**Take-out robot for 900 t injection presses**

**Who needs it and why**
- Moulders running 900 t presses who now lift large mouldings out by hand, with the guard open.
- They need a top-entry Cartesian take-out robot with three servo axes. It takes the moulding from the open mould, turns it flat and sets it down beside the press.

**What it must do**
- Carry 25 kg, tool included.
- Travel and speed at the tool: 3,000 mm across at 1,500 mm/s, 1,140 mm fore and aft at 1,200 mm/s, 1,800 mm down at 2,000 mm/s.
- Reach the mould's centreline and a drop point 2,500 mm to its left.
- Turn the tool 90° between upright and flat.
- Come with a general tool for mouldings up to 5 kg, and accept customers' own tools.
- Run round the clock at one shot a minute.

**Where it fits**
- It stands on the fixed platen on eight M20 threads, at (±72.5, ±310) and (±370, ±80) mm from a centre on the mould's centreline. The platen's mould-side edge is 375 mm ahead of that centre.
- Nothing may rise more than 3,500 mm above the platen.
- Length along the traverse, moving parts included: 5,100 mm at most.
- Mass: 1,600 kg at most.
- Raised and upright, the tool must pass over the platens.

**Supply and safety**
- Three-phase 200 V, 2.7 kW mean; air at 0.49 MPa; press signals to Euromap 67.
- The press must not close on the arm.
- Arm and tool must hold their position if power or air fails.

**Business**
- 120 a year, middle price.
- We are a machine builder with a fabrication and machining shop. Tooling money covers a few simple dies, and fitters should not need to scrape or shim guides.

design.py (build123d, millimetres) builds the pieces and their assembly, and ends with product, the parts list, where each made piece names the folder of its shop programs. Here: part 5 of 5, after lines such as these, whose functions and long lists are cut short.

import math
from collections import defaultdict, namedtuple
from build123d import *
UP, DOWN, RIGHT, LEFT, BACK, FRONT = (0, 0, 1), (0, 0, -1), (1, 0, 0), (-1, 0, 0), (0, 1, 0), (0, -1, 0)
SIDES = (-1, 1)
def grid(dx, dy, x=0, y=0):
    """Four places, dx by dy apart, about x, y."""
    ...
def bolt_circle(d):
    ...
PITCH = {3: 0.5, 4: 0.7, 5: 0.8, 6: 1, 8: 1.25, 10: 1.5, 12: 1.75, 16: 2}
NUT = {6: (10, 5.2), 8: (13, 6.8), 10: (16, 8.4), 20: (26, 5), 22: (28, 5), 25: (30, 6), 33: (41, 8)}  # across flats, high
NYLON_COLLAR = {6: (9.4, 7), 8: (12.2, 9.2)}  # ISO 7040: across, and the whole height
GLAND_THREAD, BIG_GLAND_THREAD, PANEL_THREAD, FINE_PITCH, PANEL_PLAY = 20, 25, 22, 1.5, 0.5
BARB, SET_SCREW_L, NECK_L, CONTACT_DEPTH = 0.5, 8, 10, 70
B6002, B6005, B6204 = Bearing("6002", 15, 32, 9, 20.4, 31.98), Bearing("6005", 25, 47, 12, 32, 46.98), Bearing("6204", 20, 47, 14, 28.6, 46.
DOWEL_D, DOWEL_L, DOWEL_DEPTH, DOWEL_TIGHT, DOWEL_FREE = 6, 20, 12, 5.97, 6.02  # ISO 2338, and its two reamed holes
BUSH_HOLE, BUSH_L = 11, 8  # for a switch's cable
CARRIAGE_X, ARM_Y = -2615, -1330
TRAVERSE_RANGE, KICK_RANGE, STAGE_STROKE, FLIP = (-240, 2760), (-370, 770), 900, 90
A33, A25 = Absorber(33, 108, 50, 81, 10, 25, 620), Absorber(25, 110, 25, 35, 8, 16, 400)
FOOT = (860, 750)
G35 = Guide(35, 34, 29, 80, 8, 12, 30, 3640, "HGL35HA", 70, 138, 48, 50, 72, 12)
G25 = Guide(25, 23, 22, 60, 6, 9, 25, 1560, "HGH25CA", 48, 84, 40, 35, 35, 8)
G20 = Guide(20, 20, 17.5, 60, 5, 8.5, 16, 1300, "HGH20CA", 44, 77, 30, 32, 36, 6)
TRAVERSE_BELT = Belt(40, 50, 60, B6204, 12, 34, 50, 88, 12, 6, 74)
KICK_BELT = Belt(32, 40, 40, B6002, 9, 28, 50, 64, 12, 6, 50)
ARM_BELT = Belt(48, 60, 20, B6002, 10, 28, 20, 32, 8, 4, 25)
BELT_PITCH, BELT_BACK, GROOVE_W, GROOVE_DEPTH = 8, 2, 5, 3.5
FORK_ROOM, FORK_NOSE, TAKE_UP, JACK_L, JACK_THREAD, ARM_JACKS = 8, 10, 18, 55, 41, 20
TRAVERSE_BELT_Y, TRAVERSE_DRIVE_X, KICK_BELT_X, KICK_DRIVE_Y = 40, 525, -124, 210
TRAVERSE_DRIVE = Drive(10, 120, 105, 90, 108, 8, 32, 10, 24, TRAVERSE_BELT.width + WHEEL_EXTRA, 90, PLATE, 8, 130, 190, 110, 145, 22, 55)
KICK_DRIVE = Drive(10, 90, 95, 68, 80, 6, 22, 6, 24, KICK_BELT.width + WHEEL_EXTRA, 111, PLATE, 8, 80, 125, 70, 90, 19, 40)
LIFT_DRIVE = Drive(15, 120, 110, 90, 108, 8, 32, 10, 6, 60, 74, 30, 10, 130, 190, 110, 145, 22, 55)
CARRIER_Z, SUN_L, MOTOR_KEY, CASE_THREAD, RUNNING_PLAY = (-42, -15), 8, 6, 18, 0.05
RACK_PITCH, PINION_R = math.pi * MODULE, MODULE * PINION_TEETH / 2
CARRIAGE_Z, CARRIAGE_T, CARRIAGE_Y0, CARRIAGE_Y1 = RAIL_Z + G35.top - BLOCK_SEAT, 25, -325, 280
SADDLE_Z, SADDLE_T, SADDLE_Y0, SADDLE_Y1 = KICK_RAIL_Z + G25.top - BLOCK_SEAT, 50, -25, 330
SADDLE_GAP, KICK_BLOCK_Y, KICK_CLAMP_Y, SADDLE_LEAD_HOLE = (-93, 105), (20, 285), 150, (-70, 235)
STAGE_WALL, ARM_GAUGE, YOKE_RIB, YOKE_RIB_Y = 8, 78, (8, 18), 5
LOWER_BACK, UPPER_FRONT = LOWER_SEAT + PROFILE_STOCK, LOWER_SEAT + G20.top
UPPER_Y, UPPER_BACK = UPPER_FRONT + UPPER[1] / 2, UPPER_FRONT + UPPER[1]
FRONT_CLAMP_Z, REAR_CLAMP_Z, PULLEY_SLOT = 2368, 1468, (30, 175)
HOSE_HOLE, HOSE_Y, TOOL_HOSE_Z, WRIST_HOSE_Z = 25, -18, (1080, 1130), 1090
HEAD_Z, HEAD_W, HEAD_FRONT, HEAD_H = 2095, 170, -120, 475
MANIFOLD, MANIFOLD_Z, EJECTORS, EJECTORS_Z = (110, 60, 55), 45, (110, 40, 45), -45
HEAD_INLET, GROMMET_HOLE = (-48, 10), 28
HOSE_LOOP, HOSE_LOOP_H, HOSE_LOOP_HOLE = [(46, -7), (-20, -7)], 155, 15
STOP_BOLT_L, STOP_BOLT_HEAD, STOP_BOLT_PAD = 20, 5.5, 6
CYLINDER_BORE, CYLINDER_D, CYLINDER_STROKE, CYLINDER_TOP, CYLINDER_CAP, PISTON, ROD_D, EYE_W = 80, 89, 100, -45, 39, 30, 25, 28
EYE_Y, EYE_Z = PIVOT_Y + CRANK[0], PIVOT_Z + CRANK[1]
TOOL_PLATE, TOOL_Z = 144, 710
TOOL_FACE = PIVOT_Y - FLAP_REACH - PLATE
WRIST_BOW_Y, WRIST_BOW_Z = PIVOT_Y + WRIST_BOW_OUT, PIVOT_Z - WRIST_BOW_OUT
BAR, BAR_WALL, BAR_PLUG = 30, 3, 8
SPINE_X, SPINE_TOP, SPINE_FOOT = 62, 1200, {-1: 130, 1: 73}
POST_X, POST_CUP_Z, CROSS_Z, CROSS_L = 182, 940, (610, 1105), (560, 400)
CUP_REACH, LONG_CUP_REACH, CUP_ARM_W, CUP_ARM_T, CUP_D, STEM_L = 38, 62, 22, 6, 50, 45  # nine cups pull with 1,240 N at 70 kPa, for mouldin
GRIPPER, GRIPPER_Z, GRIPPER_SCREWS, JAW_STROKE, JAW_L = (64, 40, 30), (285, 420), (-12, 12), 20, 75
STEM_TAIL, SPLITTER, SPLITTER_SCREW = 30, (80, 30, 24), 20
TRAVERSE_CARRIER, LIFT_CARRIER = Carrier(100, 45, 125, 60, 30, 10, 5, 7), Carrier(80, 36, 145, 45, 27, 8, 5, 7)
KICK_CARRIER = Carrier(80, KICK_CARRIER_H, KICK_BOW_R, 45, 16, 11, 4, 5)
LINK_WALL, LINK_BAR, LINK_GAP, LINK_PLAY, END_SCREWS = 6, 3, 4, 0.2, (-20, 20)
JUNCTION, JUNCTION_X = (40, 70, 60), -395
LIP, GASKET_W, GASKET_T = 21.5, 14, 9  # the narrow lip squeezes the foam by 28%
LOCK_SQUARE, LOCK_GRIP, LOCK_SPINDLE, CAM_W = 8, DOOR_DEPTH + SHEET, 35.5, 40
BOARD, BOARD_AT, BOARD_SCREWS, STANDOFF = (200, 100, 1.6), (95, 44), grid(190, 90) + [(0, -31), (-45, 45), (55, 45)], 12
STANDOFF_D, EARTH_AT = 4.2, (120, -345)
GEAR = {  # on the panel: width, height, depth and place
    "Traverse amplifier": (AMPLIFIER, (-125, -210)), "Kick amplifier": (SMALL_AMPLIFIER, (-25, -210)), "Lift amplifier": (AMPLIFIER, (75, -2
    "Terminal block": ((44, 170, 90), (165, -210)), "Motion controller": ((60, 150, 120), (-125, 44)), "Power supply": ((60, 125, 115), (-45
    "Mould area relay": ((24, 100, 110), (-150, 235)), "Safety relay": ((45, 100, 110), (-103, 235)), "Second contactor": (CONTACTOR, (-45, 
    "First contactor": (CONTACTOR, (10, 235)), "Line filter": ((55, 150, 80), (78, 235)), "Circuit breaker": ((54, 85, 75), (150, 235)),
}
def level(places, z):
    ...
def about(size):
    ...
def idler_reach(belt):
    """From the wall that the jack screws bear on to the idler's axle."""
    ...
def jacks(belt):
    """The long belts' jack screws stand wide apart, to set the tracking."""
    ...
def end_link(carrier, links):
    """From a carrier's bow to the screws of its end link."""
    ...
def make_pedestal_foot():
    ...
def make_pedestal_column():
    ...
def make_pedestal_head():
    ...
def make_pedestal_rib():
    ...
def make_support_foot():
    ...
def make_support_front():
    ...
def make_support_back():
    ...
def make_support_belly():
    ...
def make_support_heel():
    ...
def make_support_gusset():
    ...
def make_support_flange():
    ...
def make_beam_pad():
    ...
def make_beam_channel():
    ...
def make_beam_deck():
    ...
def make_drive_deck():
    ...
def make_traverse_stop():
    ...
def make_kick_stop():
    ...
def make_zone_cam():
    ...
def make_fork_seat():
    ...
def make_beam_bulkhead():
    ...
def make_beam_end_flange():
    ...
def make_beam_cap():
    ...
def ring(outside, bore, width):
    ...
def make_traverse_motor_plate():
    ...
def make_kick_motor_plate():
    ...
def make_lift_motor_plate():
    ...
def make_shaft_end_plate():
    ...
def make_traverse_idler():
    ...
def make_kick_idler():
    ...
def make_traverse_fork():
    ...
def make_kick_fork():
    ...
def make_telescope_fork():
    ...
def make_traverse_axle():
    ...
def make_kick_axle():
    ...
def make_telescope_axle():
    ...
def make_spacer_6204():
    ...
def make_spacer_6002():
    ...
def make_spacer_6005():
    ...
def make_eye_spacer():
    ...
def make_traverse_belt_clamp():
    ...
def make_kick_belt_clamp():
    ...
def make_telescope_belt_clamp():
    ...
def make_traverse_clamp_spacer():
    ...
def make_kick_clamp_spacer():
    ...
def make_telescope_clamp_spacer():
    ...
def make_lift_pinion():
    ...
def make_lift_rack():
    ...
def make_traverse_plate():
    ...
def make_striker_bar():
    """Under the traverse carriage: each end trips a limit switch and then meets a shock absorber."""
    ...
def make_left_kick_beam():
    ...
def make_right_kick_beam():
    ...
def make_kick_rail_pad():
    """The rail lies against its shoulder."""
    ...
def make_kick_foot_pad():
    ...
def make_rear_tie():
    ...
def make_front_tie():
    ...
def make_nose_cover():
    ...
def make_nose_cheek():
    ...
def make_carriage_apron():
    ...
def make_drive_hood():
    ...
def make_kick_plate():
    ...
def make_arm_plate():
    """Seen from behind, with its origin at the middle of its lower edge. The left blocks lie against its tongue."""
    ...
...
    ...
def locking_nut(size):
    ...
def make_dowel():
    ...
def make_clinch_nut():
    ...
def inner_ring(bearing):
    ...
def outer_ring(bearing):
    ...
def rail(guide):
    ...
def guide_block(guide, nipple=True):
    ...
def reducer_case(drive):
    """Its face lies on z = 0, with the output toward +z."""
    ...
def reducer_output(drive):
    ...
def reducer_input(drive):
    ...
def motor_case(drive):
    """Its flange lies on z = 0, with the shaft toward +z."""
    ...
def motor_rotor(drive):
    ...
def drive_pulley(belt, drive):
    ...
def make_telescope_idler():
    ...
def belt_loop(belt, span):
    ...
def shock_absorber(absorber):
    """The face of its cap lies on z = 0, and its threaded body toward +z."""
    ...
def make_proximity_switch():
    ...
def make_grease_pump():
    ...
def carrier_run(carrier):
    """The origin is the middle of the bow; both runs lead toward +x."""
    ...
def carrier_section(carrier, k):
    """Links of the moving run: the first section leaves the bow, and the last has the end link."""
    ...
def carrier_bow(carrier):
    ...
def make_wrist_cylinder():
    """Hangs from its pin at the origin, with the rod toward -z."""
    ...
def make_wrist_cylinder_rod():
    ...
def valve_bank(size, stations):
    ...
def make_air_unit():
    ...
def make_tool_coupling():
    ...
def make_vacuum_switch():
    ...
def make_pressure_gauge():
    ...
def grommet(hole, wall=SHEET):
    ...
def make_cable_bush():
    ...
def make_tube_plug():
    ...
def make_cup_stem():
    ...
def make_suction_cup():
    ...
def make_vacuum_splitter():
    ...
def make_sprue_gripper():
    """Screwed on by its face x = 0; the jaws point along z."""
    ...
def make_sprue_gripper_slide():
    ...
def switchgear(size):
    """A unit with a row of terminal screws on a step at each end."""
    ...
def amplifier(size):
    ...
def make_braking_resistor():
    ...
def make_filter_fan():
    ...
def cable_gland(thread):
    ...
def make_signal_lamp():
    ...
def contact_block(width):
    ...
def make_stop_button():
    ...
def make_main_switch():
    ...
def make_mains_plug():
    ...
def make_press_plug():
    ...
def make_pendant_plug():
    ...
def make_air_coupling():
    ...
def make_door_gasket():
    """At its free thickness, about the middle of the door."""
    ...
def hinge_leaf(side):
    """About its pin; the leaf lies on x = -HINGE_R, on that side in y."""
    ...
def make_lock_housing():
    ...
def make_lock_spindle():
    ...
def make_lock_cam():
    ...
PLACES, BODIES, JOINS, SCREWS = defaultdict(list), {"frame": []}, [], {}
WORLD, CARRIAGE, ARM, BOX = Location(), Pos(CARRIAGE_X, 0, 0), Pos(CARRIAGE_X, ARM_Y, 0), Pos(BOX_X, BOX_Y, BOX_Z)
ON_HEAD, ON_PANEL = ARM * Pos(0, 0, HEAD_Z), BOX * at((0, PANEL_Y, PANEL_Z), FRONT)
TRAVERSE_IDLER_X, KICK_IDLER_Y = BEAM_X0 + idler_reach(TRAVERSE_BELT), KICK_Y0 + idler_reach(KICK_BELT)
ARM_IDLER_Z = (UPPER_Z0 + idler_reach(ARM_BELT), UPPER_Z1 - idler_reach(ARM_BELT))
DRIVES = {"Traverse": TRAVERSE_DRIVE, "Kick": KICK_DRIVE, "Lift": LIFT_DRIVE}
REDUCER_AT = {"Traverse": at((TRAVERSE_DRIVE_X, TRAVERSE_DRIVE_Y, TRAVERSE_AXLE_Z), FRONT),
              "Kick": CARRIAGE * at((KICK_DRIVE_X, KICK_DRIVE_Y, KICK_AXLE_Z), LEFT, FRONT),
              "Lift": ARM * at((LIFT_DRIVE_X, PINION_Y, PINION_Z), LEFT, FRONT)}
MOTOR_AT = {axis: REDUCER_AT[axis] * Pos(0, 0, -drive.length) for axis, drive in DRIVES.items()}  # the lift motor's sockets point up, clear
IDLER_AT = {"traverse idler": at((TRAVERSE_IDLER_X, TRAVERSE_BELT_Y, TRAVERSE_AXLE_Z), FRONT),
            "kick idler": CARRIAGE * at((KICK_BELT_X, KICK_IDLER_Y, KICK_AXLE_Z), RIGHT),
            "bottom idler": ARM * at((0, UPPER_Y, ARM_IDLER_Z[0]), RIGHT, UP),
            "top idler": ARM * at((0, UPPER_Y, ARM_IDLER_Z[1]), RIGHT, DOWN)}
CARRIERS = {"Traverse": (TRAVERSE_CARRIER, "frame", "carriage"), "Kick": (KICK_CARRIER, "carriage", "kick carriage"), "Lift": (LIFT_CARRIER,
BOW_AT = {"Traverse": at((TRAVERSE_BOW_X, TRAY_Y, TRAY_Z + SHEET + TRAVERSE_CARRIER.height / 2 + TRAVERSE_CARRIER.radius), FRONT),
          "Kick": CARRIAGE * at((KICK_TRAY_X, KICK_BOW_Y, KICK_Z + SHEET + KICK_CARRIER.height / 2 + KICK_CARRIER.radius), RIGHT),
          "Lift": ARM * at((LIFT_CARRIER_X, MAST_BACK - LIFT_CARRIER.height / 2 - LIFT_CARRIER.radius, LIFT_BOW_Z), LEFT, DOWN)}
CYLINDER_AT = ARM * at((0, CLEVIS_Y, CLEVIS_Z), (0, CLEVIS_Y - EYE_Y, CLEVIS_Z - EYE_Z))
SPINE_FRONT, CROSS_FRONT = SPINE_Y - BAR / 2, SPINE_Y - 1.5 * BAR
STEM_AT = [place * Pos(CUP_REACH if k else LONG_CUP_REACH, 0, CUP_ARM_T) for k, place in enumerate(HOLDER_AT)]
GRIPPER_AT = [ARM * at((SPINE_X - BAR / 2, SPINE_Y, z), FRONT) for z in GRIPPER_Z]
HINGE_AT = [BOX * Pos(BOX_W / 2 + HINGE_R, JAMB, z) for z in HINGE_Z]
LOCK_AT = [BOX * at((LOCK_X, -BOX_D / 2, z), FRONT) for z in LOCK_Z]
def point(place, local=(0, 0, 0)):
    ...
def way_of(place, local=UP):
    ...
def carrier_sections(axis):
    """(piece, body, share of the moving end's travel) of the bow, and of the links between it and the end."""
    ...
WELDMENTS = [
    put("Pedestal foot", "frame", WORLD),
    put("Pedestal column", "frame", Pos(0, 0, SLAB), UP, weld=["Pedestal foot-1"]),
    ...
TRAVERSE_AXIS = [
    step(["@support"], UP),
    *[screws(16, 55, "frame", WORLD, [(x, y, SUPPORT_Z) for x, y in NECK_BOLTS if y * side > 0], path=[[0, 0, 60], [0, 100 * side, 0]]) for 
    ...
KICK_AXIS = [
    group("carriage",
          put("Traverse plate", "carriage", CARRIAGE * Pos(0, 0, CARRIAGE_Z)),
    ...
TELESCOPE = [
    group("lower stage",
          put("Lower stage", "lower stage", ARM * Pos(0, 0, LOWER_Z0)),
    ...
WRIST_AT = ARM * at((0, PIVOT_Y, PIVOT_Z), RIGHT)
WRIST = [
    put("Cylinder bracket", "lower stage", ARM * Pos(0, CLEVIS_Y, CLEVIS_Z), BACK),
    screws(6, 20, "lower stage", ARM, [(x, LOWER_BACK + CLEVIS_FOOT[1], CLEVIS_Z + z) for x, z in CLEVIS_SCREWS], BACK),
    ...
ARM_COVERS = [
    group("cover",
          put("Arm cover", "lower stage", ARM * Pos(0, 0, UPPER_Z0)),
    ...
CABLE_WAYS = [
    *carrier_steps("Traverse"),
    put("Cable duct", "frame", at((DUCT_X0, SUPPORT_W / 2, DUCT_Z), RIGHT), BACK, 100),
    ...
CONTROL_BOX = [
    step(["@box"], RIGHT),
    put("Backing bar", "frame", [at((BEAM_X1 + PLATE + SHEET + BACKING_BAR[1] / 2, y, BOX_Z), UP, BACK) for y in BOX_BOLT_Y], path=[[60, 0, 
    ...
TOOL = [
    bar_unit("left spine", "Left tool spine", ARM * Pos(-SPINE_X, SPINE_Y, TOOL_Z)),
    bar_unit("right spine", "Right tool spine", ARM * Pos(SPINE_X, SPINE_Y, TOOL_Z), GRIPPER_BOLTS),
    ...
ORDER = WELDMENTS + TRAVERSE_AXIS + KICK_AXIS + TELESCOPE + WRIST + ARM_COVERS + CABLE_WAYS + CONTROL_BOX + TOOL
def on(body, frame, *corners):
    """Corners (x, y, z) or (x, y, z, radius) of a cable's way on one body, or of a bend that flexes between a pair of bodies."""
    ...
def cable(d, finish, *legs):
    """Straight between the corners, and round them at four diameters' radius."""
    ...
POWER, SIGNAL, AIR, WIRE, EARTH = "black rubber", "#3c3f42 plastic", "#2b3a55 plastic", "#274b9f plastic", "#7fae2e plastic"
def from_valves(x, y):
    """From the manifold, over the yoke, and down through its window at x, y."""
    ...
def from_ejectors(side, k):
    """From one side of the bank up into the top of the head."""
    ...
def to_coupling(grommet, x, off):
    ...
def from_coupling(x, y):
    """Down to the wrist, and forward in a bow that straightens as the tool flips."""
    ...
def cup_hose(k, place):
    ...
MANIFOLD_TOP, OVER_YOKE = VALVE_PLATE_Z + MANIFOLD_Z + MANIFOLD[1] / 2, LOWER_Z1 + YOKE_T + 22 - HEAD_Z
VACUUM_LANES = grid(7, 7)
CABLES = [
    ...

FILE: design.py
    # to the tool's coupling: four vacuum circuits, the grippers' air, and eight cores for sensors
    cable(6, POWER, from_ejectors(1, 0), on("lower stage", ON_HEAD, (*HOSE_LOOP[0], OVER_YOKE), *[(*p, HEAD_H + HOSE_LOOP_H, 33) for p in HOSE_LOOP], (*HOSE_LOOP[1], 0)),
          to_coupling(1, 73 - VACUUM_LANES[0][1], VACUUM_LANES[0])),
    *[cable(6, POWER, from_ejectors(side, k), on("lower stage", ON_HEAD, (x, y, OVER_YOKE), (x, y, 0)), to_coupling(1, 73 - off[1], off))
      for (side, k, x, y), off in zip(((1, 1, 20, -4), (-1, 0, -12, 6), (-1, 1, -10, -4)), VACUUM_LANES[1:])],
    *[cable(4, finish, from_valves(10 + y, -18), to_coupling(0, 64, (y, 0))) for finish, y in ((AIR, -5), (AIR, 0), (SIGNAL, 5))],
    # the tool's own hoses
    *[cable(6, POWER, from_coupling(93 + dx, dy), on("flap", ARM, (93 + dx, CROSS_FRONT - 16, WRIST_BOW_Z - dy),
                                                    (8 * k - 12, CROSS_FRONT - 16, WRIST_BOW_Z - dy), (8 * k - 12, CROSS_FRONT - 16, CROSS_Z[0] + SPLITTER[1] / 2)))
      for k, (dx, dy) in enumerate(VACUUM_LANES)],
    *[cable(4, AIR, from_coupling(84, dy), on("flap", ARM, (84, -50, WRIST_BOW_Z - dy), (SPINE_X + 6 * k, -50, 560), (SPINE_X + 6 * k, -50, GRIPPER_Z[k] + 40)),
            on("flap", place, (-12 - 6 * k, 0, -50), (-12 - 6 * k, 0, -GRIPPER[2] / 2))) for k, (place, dy) in enumerate(zip(GRIPPER_AT, about(8)))],
    *[cup_hose(k, place) for k, place in enumerate(STEM_AT)],
]


# ---------------------------------------------------------------- what each piece is

STEEL, THIN_STEEL, SHAFT_STEEL, ALLOY, THIN_ALLOY = "mild steel S235", "steel DC01", "steel C45", "aluminium 6061-T6", "aluminium 5052-H32"
GREY, LIGHT, ORANGE, BLACK = "#9ba1a5 paint", "#c6cacd paint", "#d8582c paint", "#1d1f24 paint"

MADE = {
    (STEEL, GREY): ["Pedestal foot", "Pedestal column", "Pedestal head", "Pedestal rib", "Support foot", "Support front", "Support back", "Support belly", "Support heel",
                    "Support gusset", "Support flange", "Beam pad", "Beam channel", "Beam deck", "Drive deck", "Beam bulkhead", "Beam end flange", "Left kick beam", "Right kick beam",
                    "Front tie", "Rear tie", "Tray bar", "Tapped boss", "Backing bar", "Kick rail pad", "Kick foot pad", "Fork seat", "Zone cam"],
    ("structural steel S355", GREY): ["Tray hanger", "Carrier shelf", "Traverse stop", "Kick stop"],
    (STEEL, LIGHT): ["Tray foot", "Bow guide"],
    (STEEL, BLACK): ["Drag bracket", "Mast foot", "Carrier horn"],
    (STEEL, "zinc steel"): ["Shaft end plate", "Switch flag", "Switch dog", "Mounting panel", "Spacer 6002", "Spacer 6005", "Spacer 6204", "Eye spacer",
                            "Striker bar", "Absorber holder", "Catch yoke", "Catch anvil"],
    (THIN_STEEL, GREY): ["Nose cover", "Drive hood", "Cable duct", "Box floor", "Box roof", "Box near wall", "Box far wall", "Box sill", "Box door"],
    (THIN_STEEL, ORANGE): ["Beam cap", "Traverse tray", "Kick tray"],
    (THIN_STEEL, BLACK): ["Carriage apron", "Carrier mast"],
    (SHAFT_STEEL, "steel"): ["Traverse axle", "Kick axle", "Telescope axle", "Wrist pin", "Crank pin"],
    (SHAFT_STEEL, "blackened steel"): ["Lift rack", "Lift pinion"],
    (ALLOY, "aluminium"): ["Traverse motor plate", "Kick motor plate", "Lift motor plate", "Traverse idler", "Kick idler", "Traverse fork", "Kick fork", "Telescope fork",
                           "Traverse belt clamp", "Kick belt clamp", "Telescope belt clamp", "Traverse clamp spacer", "Kick clamp spacer", "Telescope clamp spacer",
                           "Nose cheek", "Upper stage", "Lower stage", "Stage cap", "Valve plate", "Left wrist cheek", "Right wrist cheek", "Wrist crank",
                           "Cylinder bracket", "Tool plate", "Tool base", "Cross plate", "Short holder", "Long holder", "Bolt sleeve"],
    (ALLOY, BLACK): ["Traverse plate", "Kick plate", "Arm plate", "Arm brace", "Left tool spine", "Right tool spine", "Lower cross bar", "Upper cross bar", "Tool post"],
    (THIN_ALLOY, LIGHT): ["Arm cover", "Cover strip", "Head front", "Head side"],
    (THIN_ALLOY, ORANGE): ["Head hatch"],
    ("FR4", "green plastic"): ["Relay board"],
}


def bought(name, material, finish, grams, threads=()):
    return {"bought": name, "material": material, "finish": finish, "grams": grams, **({"threads": list(threads)} if threads else {})}


def threads(size, mouths, depth, into=DOWN, male=False, pitch=None):
    return [{"male": male, "d": size, "pitch": pitch or PITCH[size], "from": list(p), "to": [v + depth * w for v, w in zip(p, into)]} for p in mouths]


def neck(size, length=NECK_L):
    return threads(size, [(0, 0, 0)], length, male=True, pitch=FINE_PITCH)


def guide_pieces(kind, guide, rail_grams, block_grams):
    return {f"{kind} rail": bought(f"profile rail size {guide.size}, HGR{guide.size} x {guide.length}", "steel", "steel", rail_grams),
            f"{kind} block": bought(f"ball guide block size {guide.size}, {guide.block}", "steel", "steel", block_grams,
                                    threads(guide.bolt, level(grid(guide.along, guide.across), guide.top), guide.depth))}


def drive_pieces(axis, motor, motor_grams, reducer_grams):
    drive = DRIVES[axis]
    reducer = f"planetary reducer size {drive.body}, {drive.ratio}:1, shaft {drive.shaft} x {drive.collar + drive.wheel - 1}"
    tapped = threads(drive.bolt, level(bolt_circle(drive.circle), 0), CASE_THREAD) + threads(drive.bolt, level(bolt_circle(drive.motor_circle), -drive.length), CASE_THREAD, UP)
    return {f"{axis} servomotor": bought(motor, "aluminium", BLACK, 0.75 * motor_grams), f"{axis} rotor": bought(motor, "steel", "steel", 0.25 * motor_grams),
            f"{axis} reducer": bought(reducer, "steel", BLACK, 0.65 * reducer_grams, tapped),
            f"{axis} reducer output": bought(reducer, "steel", "steel", 0.25 * reducer_grams, threads(8, [(0, 0, drive.collar + drive.wheel - 1)], CASE_THREAD)),
            f"{axis} reducer input": bought(reducer, "steel", "steel", 0.1 * reducer_grams)}


def carrier_pieces(axis, link_grams):
    carrier = CARRIERS[axis][0]
    name, share = f"cable carrier chain {carrier.width} x {carrier.height}, R{int(carrier.radius)}", carrier.moving / carrier.sections

    def part(links, end=None, y=0):
        tapped = [thread for side in SIDES if end for thread in threads(6, [(end_link(carrier, end), y + side * carrier.height / 2, z) for z in END_SCREWS], LINK_WALL, (0, -side, 0))]
        return bought(name, "PA6-GF30", "black plastic", round(link_grams * links), tapped)

    return {f"{axis} carrier run": part(carrier.fixed, carrier.fixed, -carrier.radius), f"{axis} carrier end": part(share, carrier.moving, carrier.radius),
            **{piece: part(share + math.pi * carrier.radius / carrier.pitch * (k == 0)) for k, (piece, _, _) in enumerate(carrier_sections(axis))}}


def absorber_piece(absorber, grams):
    name = f"hydraulic shock absorber M{absorber.thread} x {FINE_PITCH}, stroke {absorber.stroke}, {absorber.joules} J in an emergency stop"
    return {f"Shock absorber M{absorber.thread}": bought(name, "steel", "blackened steel", grams, threads(absorber.thread, [(0, 0, absorber.reach)], absorber.body, UP, True, FINE_PITCH))}


CYLINDER = f"air cylinder, bore {CYLINDER_BORE}, stroke {CYLINDER_STROKE}, 0.49 MPa, cushioned, with rod lock, flow controls and two reed switches"
GRIPPER_UNIT, HINGE, LOCK = "sprue gripper with air cylinder, bore 16, stroke 20, spring return", "screw-on cabinet hinge 50", "quarter-turn cam lock M22"
STOP_UNIT, SWITCH_UNIT = "emergency stop button 22 mm, two break contacts", "rotary main switch 3-pole 250 V 25 A"
CONTACTOR_UNIT, CASE = "contactor 3-pole 18 A, coil 24 V", "#d5d7d8 plastic"
PIECES = {
    **{name: {"folder": name.lower().replace(" ", "_"), "material": material, "finish": finish} for (material, finish), names in MADE.items() for name in names},
    **{name: {"bought": standard} for name, standard in SCREWS.items()},
    **{f"Nut M{size}": {"bought": f"ISO7040 M{size}"} for size in NYLON_COLLAR},
    "Nut M10": {"bought": "ISO4032 M10"}, "Jam nut M8": {"bought": "ISO4032 M8"},
    **{f"Lock nut M{size}": bought(f"lock nut M{size} x {FINE_PITCH}", "steel", "zinc steel", grams, threads(size, [(0, 0, 0)], NUT[size][1], UP, pitch=FINE_PITCH))
       for size, grams in ((GLAND_THREAD, 10), (PANEL_THREAD, 11), (A25.thread, 14), (A33.thread, 38))},
    **{f"Bearing {bearing.name} {part} ring": {"bought": f"BEARING {bearing.name}"} for bearing in (B6002, B6005, B6204) for part in ("inner", "outer")},
    "Dowel": {"bought": f"ISO2338 {DOWEL_D}x{DOWEL_L}"},
    "Jack screw, thread lock": {"bought": f"ISO4017 M8x{JACK_L}"},
    "Set screw, thread lock": {"bought": f"ISO4026 M5x{SET_SCREW_L}"},
    "Earth screw": {"bought": "ISO4762 M8x12"},
    "Earth stud": {"bought": "ISO7380 M6x16"},
    "Clinch nut": {"bought": "CLINCH M4"},
    "Standoff": {"bought": f"STANDOFF M3x{STANDOFF}"},
    **guide_pieces("Traverse", G35, 22900, 1520), **guide_pieces("Kick", G25, 5000, 510), **guide_pieces("Arm", G20, 2870, 300),
    **drive_pieces("Traverse", "AC servomotor 200 V 1.5 kW, 4.77 N m, 3000 rpm, 17-bit absolute encoder, with 24 V brake 8 N m", 8600, 6500),
    **drive_pieces("Kick", "AC servomotor 200 V 750 W, 2.39 N m, 3000 rpm, 17-bit absolute encoder", 2600, 3200),
    **drive_pieces("Lift", "AC servomotor 200 V 2.5 kW, 7.96 N m, 3000 rpm, 17-bit absolute encoder, with 24 V brake 16 N m", 10200, 7000),
    "Traverse pulley": bought("toothed pulley HTD 8M, 40 teeth, for belt 60, keyed bore 32", "steel", "blackened steel", 3400),
    "Kick pulley": bought("toothed pulley HTD 8M, 32 teeth, for belt 40, keyed bore 22", "steel", "blackened steel", 1550),
    "Telescope idler": bought("toothed idler pulley HTD 8M, 48 teeth, for belt 20, bored for two 6002", "aluminium", "aluminium", 700),
    "Traverse belt": bought("toothed belt HTD 8M x 60, steel cord, open length", "TPU", "black rubber", 3200),
    "Kick belt": bought("toothed belt HTD 8M x 40, steel cord, open length", "TPU", "black rubber", 1150),
    "Telescope belt": bought("toothed belt HTD 8M x 20, steel cord, open length", "TPU", "black rubber", 350),
    **absorber_piece(A33, 540), **absorber_piece(A25, 300),
    "Stop bolt": bought(f"stopper bolt M8 x {STOP_BOLT_L} with urethane pad", "steel", "zinc steel", 14, threads(8, [(0, 0, 0)], STOP_BOLT_L, male=True)),
    "Limit switch": bought("inductive proximity switch 24 V, flat, range 8, break contact, sensing by its face or its end", "PBT-GF30", "black plastic", 45),
    "Safety switch": bought("two-channel inductive safety switch 24 V, flat, range 8, sensing by its face or its end", "PBT-GF30", CASE, 50),
    "Grease pump": bought("grease pump 24 V 20 W, 0.7 l", "PA6", "#dfe6df plastic", 1500),
    **carrier_pieces("Traverse", 85), **carrier_pieces("Kick", 42), **carrier_pieces("Lift", 42),
    "Wrist cylinder": bought(CYLINDER, "aluminium", "aluminium", 3100),
    "Wrist cylinder rod": bought(CYLINDER, "steel", "chrome", 1650),
    "Valve manifold": bought("solenoid valve manifold 24 V, 5 stations, with field bus inputs", "aluminium", "aluminium", 750),
    "Ejector bank": bought("vacuum ejector bank 24 V, 4 circuits", "aluminium", "black plastic", 420),
    "Air unit": bought("air filter and regulator G3/8 with gauge, lockable shut-off, check valve and pressure switch 24 V, 0.7 MPa", "aluminium", CASE, 1100),
    "Tool coupling": bought("multiple quick coupling for 6 hoses and 8 poles", "aluminium", "black plastic", 320),
    "Vacuum switch": bought("digital vacuum switch 24 V, panel 30 x 30", "ABS", "black plastic", 40),
    "Pressure gauge": bought("panel pressure gauge 40, 1 MPa", "ABS", "#33373c plastic", 45),
    "Grommet": bought(f"rubber grommet {GROMMET_HOLE}", "rubber", "black rubber", 4),
    "Hose grommet": bought(f"rubber grommet {HOSE_LOOP_HOLE}", "rubber", "black rubber", 1),
    "Stage grommet": bought(f"rubber grommet {HOSE_HOLE} for a wall of {STAGE_WALL}", "rubber", "black rubber", 3),
    "Cable bush": bought(f"push-in rubber grommet {BUSH_HOLE}", "rubber", "black rubber", 1),
    "Door gasket": bought(f"self-adhesive foam gasket {GASKET_W} x {GASKET_T}", "foam", "black rubber", 45),
    "Air coupling": bought("quick coupling for compressed air, hose 16", "brass", "brass", 110),
    "Pendant plug": bought("19-pin plug for the teach pendant", "aluminium", BLACK, 90),
    "Tube plug": bought(f"ribbed plug for square tube {BAR} x {BAR_WALL}", "LDPE", "black plastic", 6),
    "Cup stem": bought("sprung vacuum stem M10", "brass", "steel", 55, threads(10, [(0, 0, 0)], STEM_TAIL, male=True)),
    "Suction cup": bought(f"bellows suction cup {CUP_D}", "silicone", "#6e2a26 rubber", 8),
    "Vacuum splitter": bought("vacuum distributor block, four circuits, 16 ports", "aluminium", BLACK, 130, threads(6, [(side * SPLITTER_SCREW, 0, 0) for side in SIDES], 12, UP)),
    "Sprue gripper": bought(GRIPPER_UNIT, "aluminium", BLACK, 180, threads(6, [(0, y, 0) for y in GRIPPER_SCREWS], 12, LEFT)),
    "Sprue gripper slide": bought(GRIPPER_UNIT, "steel", "blackened steel", 60),
    "Junction box": bought("sensor junction box 24 V, 8 ports", "PBT-GF30", "#e8e8e4 plastic", 160),
    "Traverse amplifier": bought("servo amplifier 200 V 1.5 kW, 30 A peak", "aluminium", "#2a2d31 plastic", 2200),
    "Kick amplifier": bought("servo amplifier 200 V 750 W, 17 A peak", "aluminium", "#2a2d31 plastic", 1500),
    "Lift amplifier": bought("servo amplifier 200 V 2.5 kW, 42 A peak", "aluminium", "#2a2d31 plastic", 2400),
    "Terminal block": bought("terminal block, 24 ways, its 24 V outputs fused at 2 A", "PA6", CASE, 400),
    "Motion controller": bought("motion controller 24 V, 3 axes, with field bus master", "aluminium", CASE, 600),
    "Power supply": bought("power supply 200 V to 24 V 10 A 240 W", "aluminium", "aluminium", 950),
    "Braking resistor": bought("braking resistor 20 ohm 800 W in a guard cage, with thermostat", "steel", "zinc steel", 2200),
    "Safety relay": bought("two-channel safety relay 24 V, with instant and delayed contacts", "PA6", "#e6c619 plastic", 350),
    "Mould area relay": bought("safety relay 24 V for either of two safety switches, with force-guided contacts", "PA6", "#e6c619 plastic", 210),
    "First contactor": bought(CONTACTOR_UNIT + ", channel 1", "PA6", CASE, 480),
    "Second contactor": bought(CONTACTOR_UNIT + ", channel 2", "PA6", CASE, 480),
    "Line filter": bought("three-phase line filter 250 V 20 A", "steel", "steel", 1000),
    "Circuit breaker": bought("circuit breaker 3-pole 16 A", "PA6", CASE, 360),
    "Filter fan": bought("snap-in filter fan 150, 24 V 5 W", "ABS", "#303336 plastic", 380),
    "Cable gland": bought("cable gland M20 x 1.5", "PA6", "black plastic", 12, neck(GLAND_THREAD)),
    "Press cable gland": bought("cable gland M25 x 1.5", "PA6", "black plastic", 20, neck(BIG_GLAND_THREAD)),
    "Signal lamp": bought("LED signal lamp 24 V 3 W on a pole", "PC", "#f3efe9 plastic", 350, neck(PANEL_THREAD)),
    "Stop button": bought(STOP_UNIT, "PA6", "#c8221b plastic", 40, neck(PANEL_THREAD)), "Stop button contacts": bought(STOP_UNIT, "PA6", CASE, 30),
    "Main switch": bought(SWITCH_UNIT, "PA6", "#c8221b plastic", 50, neck(PANEL_THREAD)), "Main switch contacts": bought(SWITCH_UNIT, "PA6", CASE, 100),
    "Mains plug": bought("three-phase mains plug 250 V 20 A with earth", "PA6", "black plastic", 200),
    "Press plug": bought("50-pin plug to Euromap 67", "aluminium", GREY, 400),
    "Hinge box leaf": bought(HINGE, "zinc", "steel", 60), "Hinge door leaf": bought(HINGE, "zinc", "steel", 40),
    "Lock housing": bought(LOCK, "zinc", "#4a4d52 paint", 45, neck(PANEL_THREAD, 2 * NECK_L)),
    "Lock spindle": bought(LOCK, "zinc", "#4a4d52 paint", 50, threads(5, [(0, 0, -LOCK_SPINDLE)], NECK_L, UP)),
    "Lock cam": bought("cam for quarter-turn lock, square 8", "steel", "zinc steel", 35),
}


for kind, belt in (("Traverse", TRAVERSE_BELT), ("Kick", KICK_BELT), ("Telescope", ARM_BELT)):
    PIECES[f"{kind} fork"]["threads"] = threads(8, [(TAKE_UP - idler_reach(belt), y, 0) for y in jacks(belt)], min(belt.fork_base, JACK_THREAD), RIGHT)


def copies(piece, shape):
    return [place * shape for place in PLACES[piece]]


if __name__ == "__main__":
    assembly = Compound(children=[
        *copies("Pedestal foot", make_pedestal_foot()),  # Pedestal foot
        *copies("Pedestal column", make_pedestal_column()),  # Pedestal column
        *copies("Pedestal head", make_pedestal_head()),  # Pedestal head
        *copies("Pedestal rib", make_pedestal_rib()),  # Pedestal rib
        *copies("Support foot", make_support_foot()),  # Support foot
        *copies("Support back", make_support_back()),  # Support back
        *copies("Support belly", make_support_belly()),  # Support belly
        *copies("Support heel", make_support_heel()),  # Support heel
        *copies("Support front", make_support_front()),  # Support front
        *copies("Support gusset", make_support_gusset()),  # Support gusset
        *copies("Support flange", make_support_flange()),  # Support flange
        *copies("Beam channel", make_beam_channel()),  # Beam channel
        *copies("Beam deck", make_beam_deck()),  # Beam deck
        *copies("Drive deck", make_drive_deck()),  # Drive deck
        *copies("Beam pad", make_beam_pad()),  # Beam pad
        *copies("Beam bulkhead", make_beam_bulkhead()),  # Beam bulkhead
        *copies("Beam end flange", make_beam_end_flange()),  # Beam end flange
        *copies("Fork seat", make_fork_seat()),  # Fork seat
        *copies("Traverse stop", make_traverse_stop()),  # Traverse stop
        *copies("Zone cam", make_zone_cam()),  # Zone cam
        *copies("Tapped boss", make_tapped_boss()),  # Tapped boss
        *copies("Rear tie", make_rear_tie()),  # Rear tie
        *copies("Left kick beam", make_left_kick_beam()),  # Left kick beam
        *copies("Right kick beam", make_right_kick_beam()),  # Right kick beam
        *copies("Front tie", make_front_tie()),  # Front tie
        *copies("Kick rail pad", make_kick_rail_pad()),  # Kick rail pad
        *copies("Kick foot pad", make_kick_foot_pad()),  # Kick foot pad
        *copies("Kick stop", make_kick_stop()),  # Kick stop
        *copies("Mast foot", make_mast_foot()),  # Mast foot
        *copies("Carrier mast", make_carrier_mast()),  # Carrier mast
        *copies("Head front", make_head_front()),  # Head front
        *copies("Head side", make_head_side()),  # Head side
        *copies("Box floor", make_box_floor()),  # Box floor
        *copies("Box far wall", make_box_far_wall()),  # Box far wall
        *copies("Box near wall", make_box_near_wall()),  # Box near wall
        *copies("Box roof", make_box_roof()),  # Box roof
        *copies("Box sill", make_box_sill()),  # Box sill
        *copies("Traverse rail", rail(G35)),  # Traverse rail
        *copies("Traverse block", guide_block(G35, nipple=False)),  # Traverse block
        *copies("Traverse reducer", reducer_case(TRAVERSE_DRIVE)),  # Traverse reducer
        *copies("Traverse reducer output", reducer_output(TRAVERSE_DRIVE)),  # Traverse reducer output
        *copies("Traverse reducer input", reducer_input(TRAVERSE_DRIVE)),  # Traverse reducer input
        *copies("Traverse motor plate", make_traverse_motor_plate()),  # Traverse motor plate
        *copies("Dowel", make_dowel()),  # Dowel
        *copies("Traverse pulley", drive_pulley(TRAVERSE_BELT, TRAVERSE_DRIVE)),  # Traverse pulley
        *copies("Shaft end plate", make_shaft_end_plate()),  # Shaft end plate
        *copies("Traverse servomotor", motor_case(TRAVERSE_DRIVE)),  # Traverse servomotor
        *copies("Traverse rotor", motor_rotor(TRAVERSE_DRIVE)),  # Traverse rotor
        *copies("Traverse idler", make_traverse_idler()),  # Traverse idler
        *copies("Bearing 6204 inner ring", inner_ring(B6204)),  # Bearing 6204 inner ring
        *copies("Bearing 6204 outer ring", outer_ring(B6204)),  # Bearing 6204 outer ring
        *copies("Spacer 6204", make_spacer_6204()),  # Spacer 6204
        *copies("Traverse fork", make_traverse_fork()),  # Traverse fork
        *copies("Traverse axle", make_traverse_axle()),  # Traverse axle
        *copies("Traverse belt", belt_loop(TRAVERSE_BELT, TRAVERSE_DRIVE_X - TRAVERSE_IDLER_X)),  # Traverse belt
        *copies("Tray hanger", make_tray_hanger()),  # Tray hanger
        *copies("Traverse tray", make_traverse_tray()),  # Traverse tray
        *copies("Beam cap", make_beam_cap()),  # Beam cap
        *copies("Shock absorber M33", shock_absorber(A33)),  # Shock absorber M33
        *copies("Shock absorber M25", shock_absorber(A25)),  # Shock absorber M25
        *copies("Limit switch", make_proximity_switch()),  # Limit switch
        *copies("Safety switch", make_proximity_switch()),  # Safety switch
        *copies("Cable bush", make_cable_bush()),  # Cable bush
        *copies("Kick reducer", reducer_case(KICK_DRIVE)),  # Kick reducer
        *copies("Kick reducer output", reducer_output(KICK_DRIVE)),  # Kick reducer output
        *copies("Kick reducer input", reducer_input(KICK_DRIVE)),  # Kick reducer input
        *copies("Kick motor plate", make_kick_motor_plate()),  # Kick motor plate
        *copies("Kick pulley", drive_pulley(KICK_BELT, KICK_DRIVE)),  # Kick pulley
        *copies("Kick servomotor", motor_case(KICK_DRIVE)),  # Kick servomotor
        *copies("Kick rotor", motor_rotor(KICK_DRIVE)),  # Kick rotor
        *copies("Traverse plate", make_traverse_plate()),  # Traverse plate
        *copies("Striker bar", make_striker_bar()),  # Striker bar
        *copies("Drag bracket", make_drag_bracket()),  # Drag bracket
        *copies("Traverse belt clamp", make_traverse_belt_clamp()),  # Traverse belt clamp
        *copies("Traverse clamp spacer", make_traverse_clamp_spacer()),  # Traverse clamp spacer
        *copies("Carriage apron", make_carriage_apron()),  # Carriage apron
        *copies("Kick rail", rail(G25)),  # Kick rail
        *copies("Kick block", guide_block(G25)),  # Kick block
        *copies("Kick idler", make_kick_idler()),  # Kick idler
        *copies("Bearing 6002 inner ring", inner_ring(B6002)),  # Bearing 6002 inner ring
        *copies("Bearing 6002 outer ring", outer_ring(B6002)),  # Bearing 6002 outer ring
        *copies("Spacer 6002", make_spacer_6002()),  # Spacer 6002
        *copies("Kick fork", make_kick_fork()),  # Kick fork
        *copies("Kick axle", make_kick_axle()),  # Kick axle
        *copies("Kick belt", belt_loop(KICK_BELT, KICK_DRIVE_Y - KICK_IDLER_Y)),  # Kick belt
        *copies("Kick belt clamp", make_kick_belt_clamp()),  # Kick belt clamp
        *copies("Kick clamp spacer", make_kick_clamp_spacer()),  # Kick clamp spacer
        *copies("Kick plate", make_kick_plate()),  # Kick plate
        *copies("Switch dog", make_switch_dog()),  # Switch dog
        *copies("Grease pump", make_grease_pump()),  # Grease pump
        *copies("Drive hood", make_drive_hood()),  # Drive hood
        *copies("Nose cover", make_nose_cover()),  # Nose cover
        *copies("Nose cheek", make_nose_cheek()),  # Nose cheek
        *copies("Lower stage", make_lower_stage()),  # Lower stage
        *copies("Catch yoke", make_catch_yoke()),  # Catch yoke
        *copies("Catch anvil", make_catch_anvil()),  # Catch anvil
        *copies("Stage grommet", grommet(HOSE_HOLE, STAGE_WALL)),  # Stage grommet
        *copies("Arm rail", rail(G20)),  # Arm rail
        *copies("Arm plate", make_arm_plate()),  # Arm plate
        *copies("Arm brace", make_arm_brace()),  # Arm brace
        *copies("Absorber holder", make_absorber_holder()),  # Absorber holder
        *copies("Telescope idler", make_telescope_idler()),  # Telescope idler
        *copies("Telescope fork", make_telescope_fork()),  # Telescope fork
        *copies("Telescope axle", make_telescope_axle()),  # Telescope axle
        *copies("Stage cap", make_stage_cap()),  # Stage cap
        *copies("Upper stage", make_upper_stage()),  # Upper stage
        *copies("Arm block", guide_block(G20)),  # Arm block
        *copies("Telescope clamp spacer", make_telescope_clamp_spacer()),  # Telescope clamp spacer
        *copies("Telescope belt clamp", make_telescope_belt_clamp()),  # Telescope belt clamp
        *copies("Telescope belt", belt_loop(ARM_BELT, ARM_IDLER_Z[1] - ARM_IDLER_Z[0])),  # Telescope belt
        *copies("Lift rack", make_lift_rack()),  # Lift rack
        *copies("Switch flag", make_switch_flag()),  # Switch flag
        *copies("Lift reducer", reducer_case(LIFT_DRIVE)),  # Lift reducer
        *copies("Lift reducer output", reducer_output(LIFT_DRIVE)),  # Lift reducer output
        *copies("Lift reducer input", reducer_input(LIFT_DRIVE)),  # Lift reducer input
        *copies("Lift motor plate", make_lift_motor_plate()),  # Lift motor plate
        *copies("Lift pinion", make_lift_pinion()),  # Lift pinion
        *copies("Lift servomotor", motor_case(LIFT_DRIVE)),  # Lift servomotor
        *copies("Lift rotor", motor_rotor(LIFT_DRIVE)),  # Lift rotor
        *copies("Cylinder bracket", make_cylinder_bracket()),  # Cylinder bracket
        *copies("Stop bolt", make_stop_bolt()),  # Stop bolt
        *copies("Wrist cylinder", make_wrist_cylinder()),  # Wrist cylinder
        *copies("Wrist cylinder rod", make_wrist_cylinder_rod()),  # Wrist cylinder rod
        *copies("Tool plate", make_tool_plate()),  # Tool plate
        *copies("Wrist crank", make_wrist_crank()),  # Wrist crank
        *copies("Wrist pin", make_wrist_pin()),  # Wrist pin
        *copies("Spacer 6005", make_spacer_6005()),  # Spacer 6005
        *copies("Crank pin", make_crank_pin()),  # Crank pin
        *copies("Eye spacer", make_eye_spacer()),  # Eye spacer
        *copies("Left wrist cheek", make_left_wrist_cheek()),  # Left wrist cheek
        *copies("Bearing 6005 inner ring", inner_ring(B6005)),  # Bearing 6005 inner ring
        *copies("Bearing 6005 outer ring", outer_ring(B6005)),  # Bearing 6005 outer ring
        *copies("Right wrist cheek", make_right_wrist_cheek()),  # Right wrist cheek
        *copies("Carrier horn", make_carrier_horn()),  # Carrier horn
        *copies("Arm cover", make_arm_cover()),  # Arm cover
        *copies("Cover strip", make_cover_strip()),  # Cover strip
        *copies("Tool coupling", make_tool_coupling()),  # Tool coupling
        *copies("Valve plate", make_valve_plate()),  # Valve plate
        *copies("Valve manifold", valve_bank(MANIFOLD, 5)),  # Valve manifold
        *copies("Ejector bank", valve_bank(EJECTORS, 4)),  # Ejector bank
        *copies("Vacuum switch", make_vacuum_switch()),  # Vacuum switch
        *copies("Pressure gauge", make_pressure_gauge()),  # Pressure gauge
        *copies("Grommet", grommet(GROMMET_HOLE)),  # Grommet
        *copies("Hose grommet", grommet(HOSE_LOOP_HOLE)),  # Hose grommet
        *copies("Head hatch", make_head_hatch()),  # Head hatch
        *copies("Traverse carrier run", carrier_run(TRAVERSE_CARRIER)),  # Traverse carrier run
        *copies("Traverse carrier bow", carrier_bow(TRAVERSE_CARRIER)),  # Traverse carrier bow
        *copies("Traverse carrier links A", carrier_section(TRAVERSE_CARRIER, 1)),  # Traverse carrier links A
        *copies("Traverse carrier links B", carrier_section(TRAVERSE_CARRIER, 2)),  # Traverse carrier links B
        *copies("Traverse carrier links C", carrier_section(TRAVERSE_CARRIER, 3)),  # Traverse carrier links C
        *copies("Traverse carrier end", carrier_section(TRAVERSE_CARRIER, 4)),  # Traverse carrier end
        *copies("Cable duct", make_cable_duct()),  # Cable duct
        *copies("Air unit", make_air_unit()),  # Air unit
        *copies("Tray bar", make_tray_bar()),  # Tray bar
        *copies("Tray foot", make_tray_foot()),  # Tray foot
        *copies("Kick tray", make_kick_tray()),  # Kick tray
        *copies("Bow guide", make_bow_guide()),  # Bow guide
        *copies("Junction box", switchgear(JUNCTION)),  # Junction box
        *copies("Carrier shelf", make_carrier_shelf()),  # Carrier shelf
        *copies("Kick carrier run", carrier_run(KICK_CARRIER)),  # Kick carrier run
        *copies("Kick carrier bow", carrier_bow(KICK_CARRIER)),  # Kick carrier bow
        *copies("Kick carrier links A", carrier_section(KICK_CARRIER, 1)),  # Kick carrier links A
        *copies("Kick carrier links B", carrier_section(KICK_CARRIER, 2)),  # Kick carrier links B
        *copies("Kick carrier end", carrier_section(KICK_CARRIER, 3)),  # Kick carrier end
        *copies("Lift carrier run", carrier_run(LIFT_CARRIER)),  # Lift carrier run
        *copies("Lift carrier bow", carrier_bow(LIFT_CARRIER)),  # Lift carrier bow
        *copies("Lift carrier links A", carrier_section(LIFT_CARRIER, 1)),  # Lift carrier links A
        *copies("Lift carrier links B", carrier_section(LIFT_CARRIER, 2)),  # Lift carrier links B
        *copies("Lift carrier links C", carrier_section(LIFT_CARRIER, 3)),  # Lift carrier links C
        *copies("Lift carrier end", carrier_section(LIFT_CARRIER, 4)),  # Lift carrier end
        *copies("Backing bar", make_backing_bar()),  # Backing bar
        *copies("Cable gland", cable_gland(GLAND_THREAD)),  # Cable gland
        *copies("Press cable gland", cable_gland(BIG_GLAND_THREAD)),  # Press cable gland
        *copies("Mounting panel", make_mounting_panel()),  # Mounting panel
        *copies("Standoff", ring(STANDOFF_D, 3, STANDOFF)),  # Standoff
        *copies("Relay board", make_relay_board()),  # Relay board
        *copies("Traverse amplifier", amplifier(GEAR["Traverse amplifier"][0])),  # Traverse amplifier
        *copies("Kick amplifier", amplifier(GEAR["Kick amplifier"][0])),  # Kick amplifier
        *copies("Lift amplifier", amplifier(GEAR["Lift amplifier"][0])),  # Lift amplifier
        *copies("Terminal block", switchgear(GEAR["Terminal block"][0])),  # Terminal block
        *copies("Motion controller", switchgear(GEAR["Motion controller"][0])),  # Motion controller
        *copies("Power supply", switchgear(GEAR["Power supply"][0])),  # Power supply
        *copies("Braking resistor", make_braking_resistor()),  # Braking resistor
        *copies("Safety relay", switchgear(GEAR["Safety relay"][0])),  # Safety relay
        *copies("Mould area relay", switchgear(GEAR["Mould area relay"][0])),  # Mould area relay
        *copies("Second contactor", switchgear(GEAR["Second contactor"][0])),  # Second contactor
        *copies("First contactor", switchgear(GEAR["First contactor"][0])),  # First contactor
        *copies("Line filter", switchgear(GEAR["Line filter"][0])),  # Line filter
        *copies("Circuit breaker", switchgear(GEAR["Circuit breaker"][0])),  # Circuit breaker
        *copies("Earth stud", button_screw(6, 16)),  # Earth stud
        *copies("Filter fan", make_filter_fan()),  # Filter fan
        *copies("Signal lamp", make_signal_lamp()),  # Signal lamp
        *copies("Main switch", make_main_switch()),  # Main switch
        *copies("Stop button", make_stop_button()),  # Stop button
        *copies("Main switch contacts", contact_block(48)),  # Main switch contacts
        *copies("Stop button contacts", contact_block(32)),  # Stop button contacts
        *copies("Box door", make_box_door()),  # Box door
        *copies("Door gasket", make_door_gasket()),  # Door gasket
        *copies("Lock housing", make_lock_housing()),  # Lock housing
        *copies("Lock spindle", make_lock_spindle()),  # Lock spindle
        *copies("Lock cam", make_lock_cam()),  # Lock cam
        *copies("Hinge box leaf", hinge_leaf(1)),  # Hinge box leaf
        *copies("Hinge door leaf", hinge_leaf(-1)),  # Hinge door leaf
        *copies("Mains plug", make_mains_plug()),  # Mains plug
        *copies("Press plug", make_press_plug()),  # Press plug
        *copies("Pendant plug", make_pendant_plug()),  # Pendant plug
        *copies("Air coupling", make_air_coupling()),  # Air coupling
        *copies("Left tool spine", make_left_tool_spine()),  # Left tool spine
        *copies("Bolt sleeve", make_bolt_sleeve()),  # Bolt sleeve
        *copies("Tube plug", make_tube_plug()),  # Tube plug
        *copies("Right tool spine", make_right_tool_spine()),  # Right tool spine
        *copies("Tool post", make_tool_post()),  # Tool post
        *copies("Tool base", make_tool_base()),  # Tool base
        *copies("Lower cross bar", make_lower_cross_bar()),  # Lower cross bar
        *copies("Upper cross bar", make_upper_cross_bar()),  # Upper cross bar
        *copies("Vacuum splitter", make_vacuum_splitter()),  # Vacuum splitter
        *copies("Cross plate", make_cross_plate()),  # Cross plate
        *copies("Long holder", make_long_holder()),  # Long holder
        *copies("Short holder", make_short_holder()),  # Short holder
        *copies("Cup stem", make_cup_stem()),  # Cup stem
        *copies("Suction cup", make_suction_cup()),  # Suction cup
        *copies("Sprue gripper", make_sprue_gripper()),  # Sprue gripper
        *copies("Sprue gripper slide", make_sprue_gripper_slide()),  # Sprue gripper slide
        *copies("Button screw M4x10, thread lock", button_screw(4, 10)),  # Button screw M4x10, thread lock
        *copies("Button screw M5x8, thread lock", button_screw(5, 8)),  # Button screw M5x8, thread lock
        *copies("Button screw M5x10, thread lock", button_screw(5, 10)),  # Button screw M5x10, thread lock
        *copies("Button screw M6x10, thread lock", button_screw(6, 10)),  # Button screw M6x10, thread lock
        *copies("Button screw M6x16, thread lock", button_screw(6, 16)),  # Button screw M6x16, thread lock
        *copies("Cap screw M3x8, thread lock", cap_screw(3, 8)),  # Cap screw M3x8, thread lock
        *copies("Cap screw M4x20", cap_screw(4, 20)),  # Cap screw M4x20
        *copies("Cap screw M4x35", cap_screw(4, 35)),  # Cap screw M4x35
        *copies("Cap screw M5x12, thread lock", cap_screw(5, 12)),  # Cap screw M5x12, thread lock
        *copies("Cap screw M5x16, thread lock", cap_screw(5, 16)),  # Cap screw M5x16, thread lock
        *copies("Cap screw M5x25", cap_screw(5, 25)),  # Cap screw M5x25
        *copies("Cap screw M6x16, thread lock", cap_screw(6, 16)),  # Cap screw M6x16, thread lock
        *copies("Cap screw M6x20, thread lock", cap_screw(6, 20)),  # Cap screw M6x20, thread lock
        *copies("Cap screw M6x25", cap_screw(6, 25)),  # Cap screw M6x25
        *copies("Cap screw M6x35", cap_screw(6, 35)),  # Cap screw M6x35
        *copies("Cap screw M6x40", cap_screw(6, 40)),  # Cap screw M6x40
        *copies("Cap screw M6x45", cap_screw(6, 45)),  # Cap screw M6x45
        *copies("Cap screw M6x55", cap_screw(6, 55)),  # Cap screw M6x55
        *copies("Cap screw M6x60", cap_screw(6, 60)),  # Cap screw M6x60
        *copies("Cap screw M6x75", cap_screw(6, 75)),  # Cap screw M6x75
        *copies("Cap screw M6x80", cap_screw(6, 80)),  # Cap screw M6x80
        *copies("Cap screw M8x16, thread lock", cap_screw(8, 16)),  # Cap screw M8x16, thread lock
        *copies("Cap screw M8x20, thread lock", cap_screw(8, 20)),  # Cap screw M8x20, thread lock
        *copies("Cap screw M8x25, thread lock", cap_screw(8, 25)),  # Cap screw M8x25, thread lock
        *copies("Cap screw M8x30", cap_screw(8, 30)),  # Cap screw M8x30
        *copies("Cap screw M8x40", cap_screw(8, 40)),  # Cap screw M8x40
        *copies("Cap screw M10x25, thread lock", cap_screw(10, 25)),  # Cap screw M10x25, thread lock
        *copies("Cap screw M10x45", cap_screw(10, 45)),  # Cap screw M10x45
        *copies("Cap screw M10x60", cap_screw(10, 60)),  # Cap screw M10x60
        *copies("Cap screw M10x65", cap_screw(10, 65)),  # Cap screw M10x65
        *copies("Cap screw M12x40, thread lock", cap_screw(12, 40)),  # Cap screw M12x40, thread lock
        *copies("Cap screw M16x55, thread lock", cap_screw(16, 55)),  # Cap screw M16x55, thread lock
        *copies("Clinch nut", make_clinch_nut()),  # Clinch nut
        *copies("Earth screw", cap_screw(8, 12)),  # Earth screw
        *copies("Jack screw, thread lock", make_jack_screw()),  # Jack screw, thread lock
        *copies("Lock nut M20", nut(20)),  # Lock nut M20
        *copies("Lock nut M22", nut(22)),  # Lock nut M22
        *copies("Lock nut M25", nut(25)),  # Lock nut M25
        *copies("Lock nut M33", nut(33)),  # Lock nut M33
        *copies("Jam nut M8", nut(8)),  # Jam nut M8
        *copies("Nut M6", locking_nut(6)),  # Nut M6
        *copies("Nut M8", locking_nut(8)),  # Nut M8
        *copies("Nut M10", nut(10)),  # Nut M10
        *copies("Set screw, thread lock", make_set_screw()),  # Set screw, thread lock
    ])

    def joint(name, kind, base, moves, place, axis, span=None, **more):
        return {"name": name, "type": kind, "on": base, "moves": moves, "at": point(place), "axis": list(axis), **({"range": list(span)} if span else {}), **more}

    def turns_per_mm(belt):
        return 360 / (belt.teeth * BELT_PITCH)

    CARRIED_BY = {"Traverse": ("frame", BACK), "Kick": ("carriage", LEFT), "Lift": ("kick carriage", LEFT)}
    product = {
        "name": "Top-entry take-out robot for injection moulding, Cartesian, three servo axes",
        "yearly": 120,
        "pieces": PIECES,
        "bodies": BODIES,
        "joins": JOINS,

        "joints": [
            joint("traverse", "slide", "frame", "carriage", CARRIAGE * Pos(0, 0, CARRIAGE_Z), RIGHT, TRAVERSE_RANGE),
            joint("kick", "slide", "carriage", "kick carriage", ARM * Pos(0, KICK_CLAMP_Y, SADDLE_Z), BACK, KICK_RANGE),
            # Lift and telescope move together: 1,800 mm at the tool. The three servo ranges are the controller's; a limit switch and a shock absorber stand beyond each end
            joint("lift", "slide", "kick carriage", "upper stage", ARM * Pos(0, UPPER_BACK, REAR_CLAMP_Z), UP, (-STAGE_STROKE, 0)),
            joint("telescope", "slide", "upper stage", "lower stage", ARM * Pos(0, UPPER_FRONT, REAR_CLAMP_Z), UP, (-STAGE_STROKE, 0)),
            # In front of the pedestal the controller keeps the tool upright, as its long end would meet the ribs
            joint("wrist", "hinge", "lower stage", "flap", WRIST_AT, RIGHT, (0, FLIP)),
            # The crank leads these two: 2 degrees of swing, and 85 of the cylinder's 100 mm
            joint("cylinder swing", "hinge", "lower stage", "cylinder", CYLINDER_AT, RIGHT),
            joint("cylinder stroke", "slide", "cylinder", "rod", CYLINDER_AT, way_of(CYLINDER_AT)),
            *[joint(f"{axis.lower()} {part}", "hinge", base, f"{axis.lower()} {part}", place[axis], way)
              for axis, (base, way) in CARRIED_BY.items() for part, place in (("shaft", REDUCER_AT), ("rotor", MOTOR_AT))],
            *[joint(name, "hinge", base, name, IDLER_AT[name], way)
              for name, base, way in (("traverse idler", "frame", BACK), ("kick idler", "carriage", LEFT), ("bottom idler", "upper stage", LEFT), ("top idler", "upper stage", LEFT))],
            *[joint(body, "slide", CARRIERS[axis][1], body, BOW_AT[axis], way)
              for axis, way in zip(CARRIERS, (RIGHT, BACK, UP)) for _, body, _ in carrier_sections(axis)],
            *[joint(f"gripper {k}", "slide", "flap", f"gripper {k}", place, LEFT, (0, JAW_STROKE)) for k, place in enumerate(GRIPPER_AT, 1)],
            joint("door", "hinge", "frame", "door", HINGE_AT[0], UP, (0, 180), after={"lock 1": 90, "lock 2": 90}, holds_by="hand"),
            *[joint(f"lock {k}", "hinge", "door", f"lock {k}", place, BACK, (0, 90), holds_by=[f"Lock housing-{k}", f"Lock spindle-{k}"]) for k, place in enumerate(LOCK_AT, 1)],
        ],
        "loops": [{"between": ["rod", "flap"], "at": point(ARM, (0, EYE_Y, EYE_Z)), "axis": list(RIGHT)}],
        "couples": [
            {"follows": "traverse shaft", "drive": "traverse", "ratio": turns_per_mm(TRAVERSE_BELT), "between": ["Traverse pulley-1", "Traverse belt clamp-1"], "belt": "Traverse belt-1"},
            {"follows": "traverse idler", "drive": "traverse shaft", "between": ["Traverse idler-1", "Traverse pulley-1"], "belt": "Traverse belt-1"},
            {"follows": "kick shaft", "drive": "kick", "ratio": turns_per_mm(KICK_BELT), "between": ["Kick pulley-1", "Kick belt clamp-1"], "belt": "Kick belt-1"},
            {"follows": "kick idler", "drive": "kick shaft", "between": ["Kick idler-1", "Kick pulley-1"], "belt": "Kick belt-1"},
            {"follows": "lift shaft", "drive": "lift", "ratio": math.degrees(1 / PINION_R), "between": ["Lift pinion-1", "Lift rack-1"]},
            {"follows": "telescope", "drive": "lift", "ratio": 1, "between": ["Telescope belt clamp-1", "Telescope belt clamp-2"], "belt": "Telescope belt-1"},
            {"follows": "top idler", "drive": "telescope", "ratio": turns_per_mm(ARM_BELT), "between": ["Telescope idler-2", "Telescope belt clamp-1"], "belt": "Telescope belt-1"},
            {"follows": "bottom idler", "drive": "top idler", "between": ["Telescope idler-1", "Telescope idler-2"], "belt": "Telescope belt-1"},
            *[{"follows": f"{axis.lower()} rotor", "drive": f"{axis.lower()} shaft", "ratio": drive.ratio, "between": [f"{axis} reducer input-1", f"{axis} reducer output-1"], "unit": True}
              for axis, drive in DRIVES.items()],
            # A carrier and the cables in it are pulled along as one by its moving end
            *[{"follows": body, "drive": slide, "ratio": share * stages, "cable": True}
              for axis, slide, stages in zip(CARRIERS, ("traverse", "kick", "telescope"), (1, 1, 2)) for _, body, share in carrier_sections(axis)],
        ],
        "drives": [
            {"joint": "traverse", "by": ["Traverse servomotor-1", "Traverse rotor-1"], "rated": 880, "peak": 2600, "speed": 1500, "brake": True},
            {"joint": "kick", "by": ["Kick servomotor-1", "Kick rotor-1"], "rated": 550, "peak": 1650, "speed": 1200},
            {"joint": "lift", "by": ["Lift servomotor-1", "Lift rotor-1"], "rated": 2220, "peak": 5300, "speed": 1000, "brake": True},
            # The cylinder pulls the tool flat with 2,000 N, on a lever of 42 mm at the ends of the flip and 60 mm in its middle; its rod lock holds 3,000 N
            {"joint": "wrist", "by": ["Wrist cylinder-1", "Wrist cylinder rod-1"], "rated": 84, "peak": 120, "speed": 90, "brake": True},
            *[{"joint": f"gripper {k}", "by": [f"Sprue gripper-{k}", f"Sprue gripper slide-{k}"], "rated": 80, "peak": 85, "speed": 80} for k in (1, 2)],
        ],
        "tools": [{"on": "Tool plate-1", "at": point(ARM, (0, TOOL_FACE, TOOL_Z)), "payload_kg": 25}],
        # Rails: 3 x 200 V 16 A from the mains plug, through main switch, breaker, line filter and two contactors; 24 V 10 A from the power supply; air at 0.49 MPa from the air unit.
        # Traverse motor, encoder and brake: traverse amplifier and relay K1, through the upper glands. Kick motor and encoder: kick amplifier, through duct and traverse carrier.
        # Lift motor, encoder and brake: lift amplifier and relay K1 of the relay board, through duct, traverse and kick carriers. Suppressors beside K1 lie across both brakes' coils.
        # Braking: the three amplifiers share one DC link, and the resistor on the rear wall takes up to 360 W of a cycle.
        # Valves, ejectors, vacuum switches, the wrist's reed switches and the tool's sensors: the manifold's bus node, on the bus cable through all three carriers.
        # Limit switches and the air unit's pressure switch: the motion controller's inputs, by the terminal block; those of kick and lift, and the grease pump, by the junction box.
        # Stop buttons of box, pendant and press, and the press's gate contacts: safety relay. It cuts the valves' 24 V at once, so that the rod lock grips, and the
        # amplifiers brake; after 0.5 s it drops both contactors, the brakes of lift and traverse, and the relay board. The vacuum stays on.
        # Mould open: an input of the motion controller, by the press cable. Permissions to the press: relays K2 to K11. Lamp: motion controller.
        # Mould free and mould close also pass the mould area relay, which closes only while one safety switch sees the lower stage up or the other sees the zone cam.
        # Fans: power supply; one blows in and one out. Earth: from the box's floor to panel, door and beam, and to each carriage by its motor cable.
        # The teach pendant is a bought unit at the press and isn't drawn: its cable ends in a plug
        "cables": CABLES,
        "tolerances": {"together": [["Lift rack", "Upper stage"]]},  # the rack is screwed against its shoulder, then both dowel holes are reamed through rack and stage
        "order": ORDER,  # each weldment leaves the line to be stress-relieved, machined and painted before it is bolted on
        "show": [
            {"move": {"traverse": -CARRIAGE_X, "kick": 350}, "seconds": 2.6},
            {"move": {"lift": -750}, "seconds": 1.1},
            {"move": {"kick": 200, "gripper 1": JAW_STROKE, "gripper 2": JAW_STROKE}, "seconds": 0.6},
            {"move": {"kick": 350}, "seconds": 0.6},
            {"move": {"lift": 0}, "seconds": 1.1},
            {"move": {"traverse": 0, "kick": 0, "wrist": FLIP}, "seconds": 2.6},
            {"move": {"lift": -500}, "seconds": 0.8},
            {"move": {"gripper 1": 0, "gripper 2": 0}, "seconds": 0.2},
            {"move": {"lift": 0, "wrist": 0}, "seconds": 1},
        ],
        "stands": False,
        "mounted": ["Pedestal foot-1"],  # eight M20 bolts hold it on the press's fixed platen; they and the press aren't drawn
        "edge": [0, -1, FOOT[1] / 2],  # the arm goes down in front of the platen
        "spec": {"grams": 1365000, "volts": 200, "watts": 2700},  # mean demand over a cycle; the three motors are rated 4,750 W together
    }
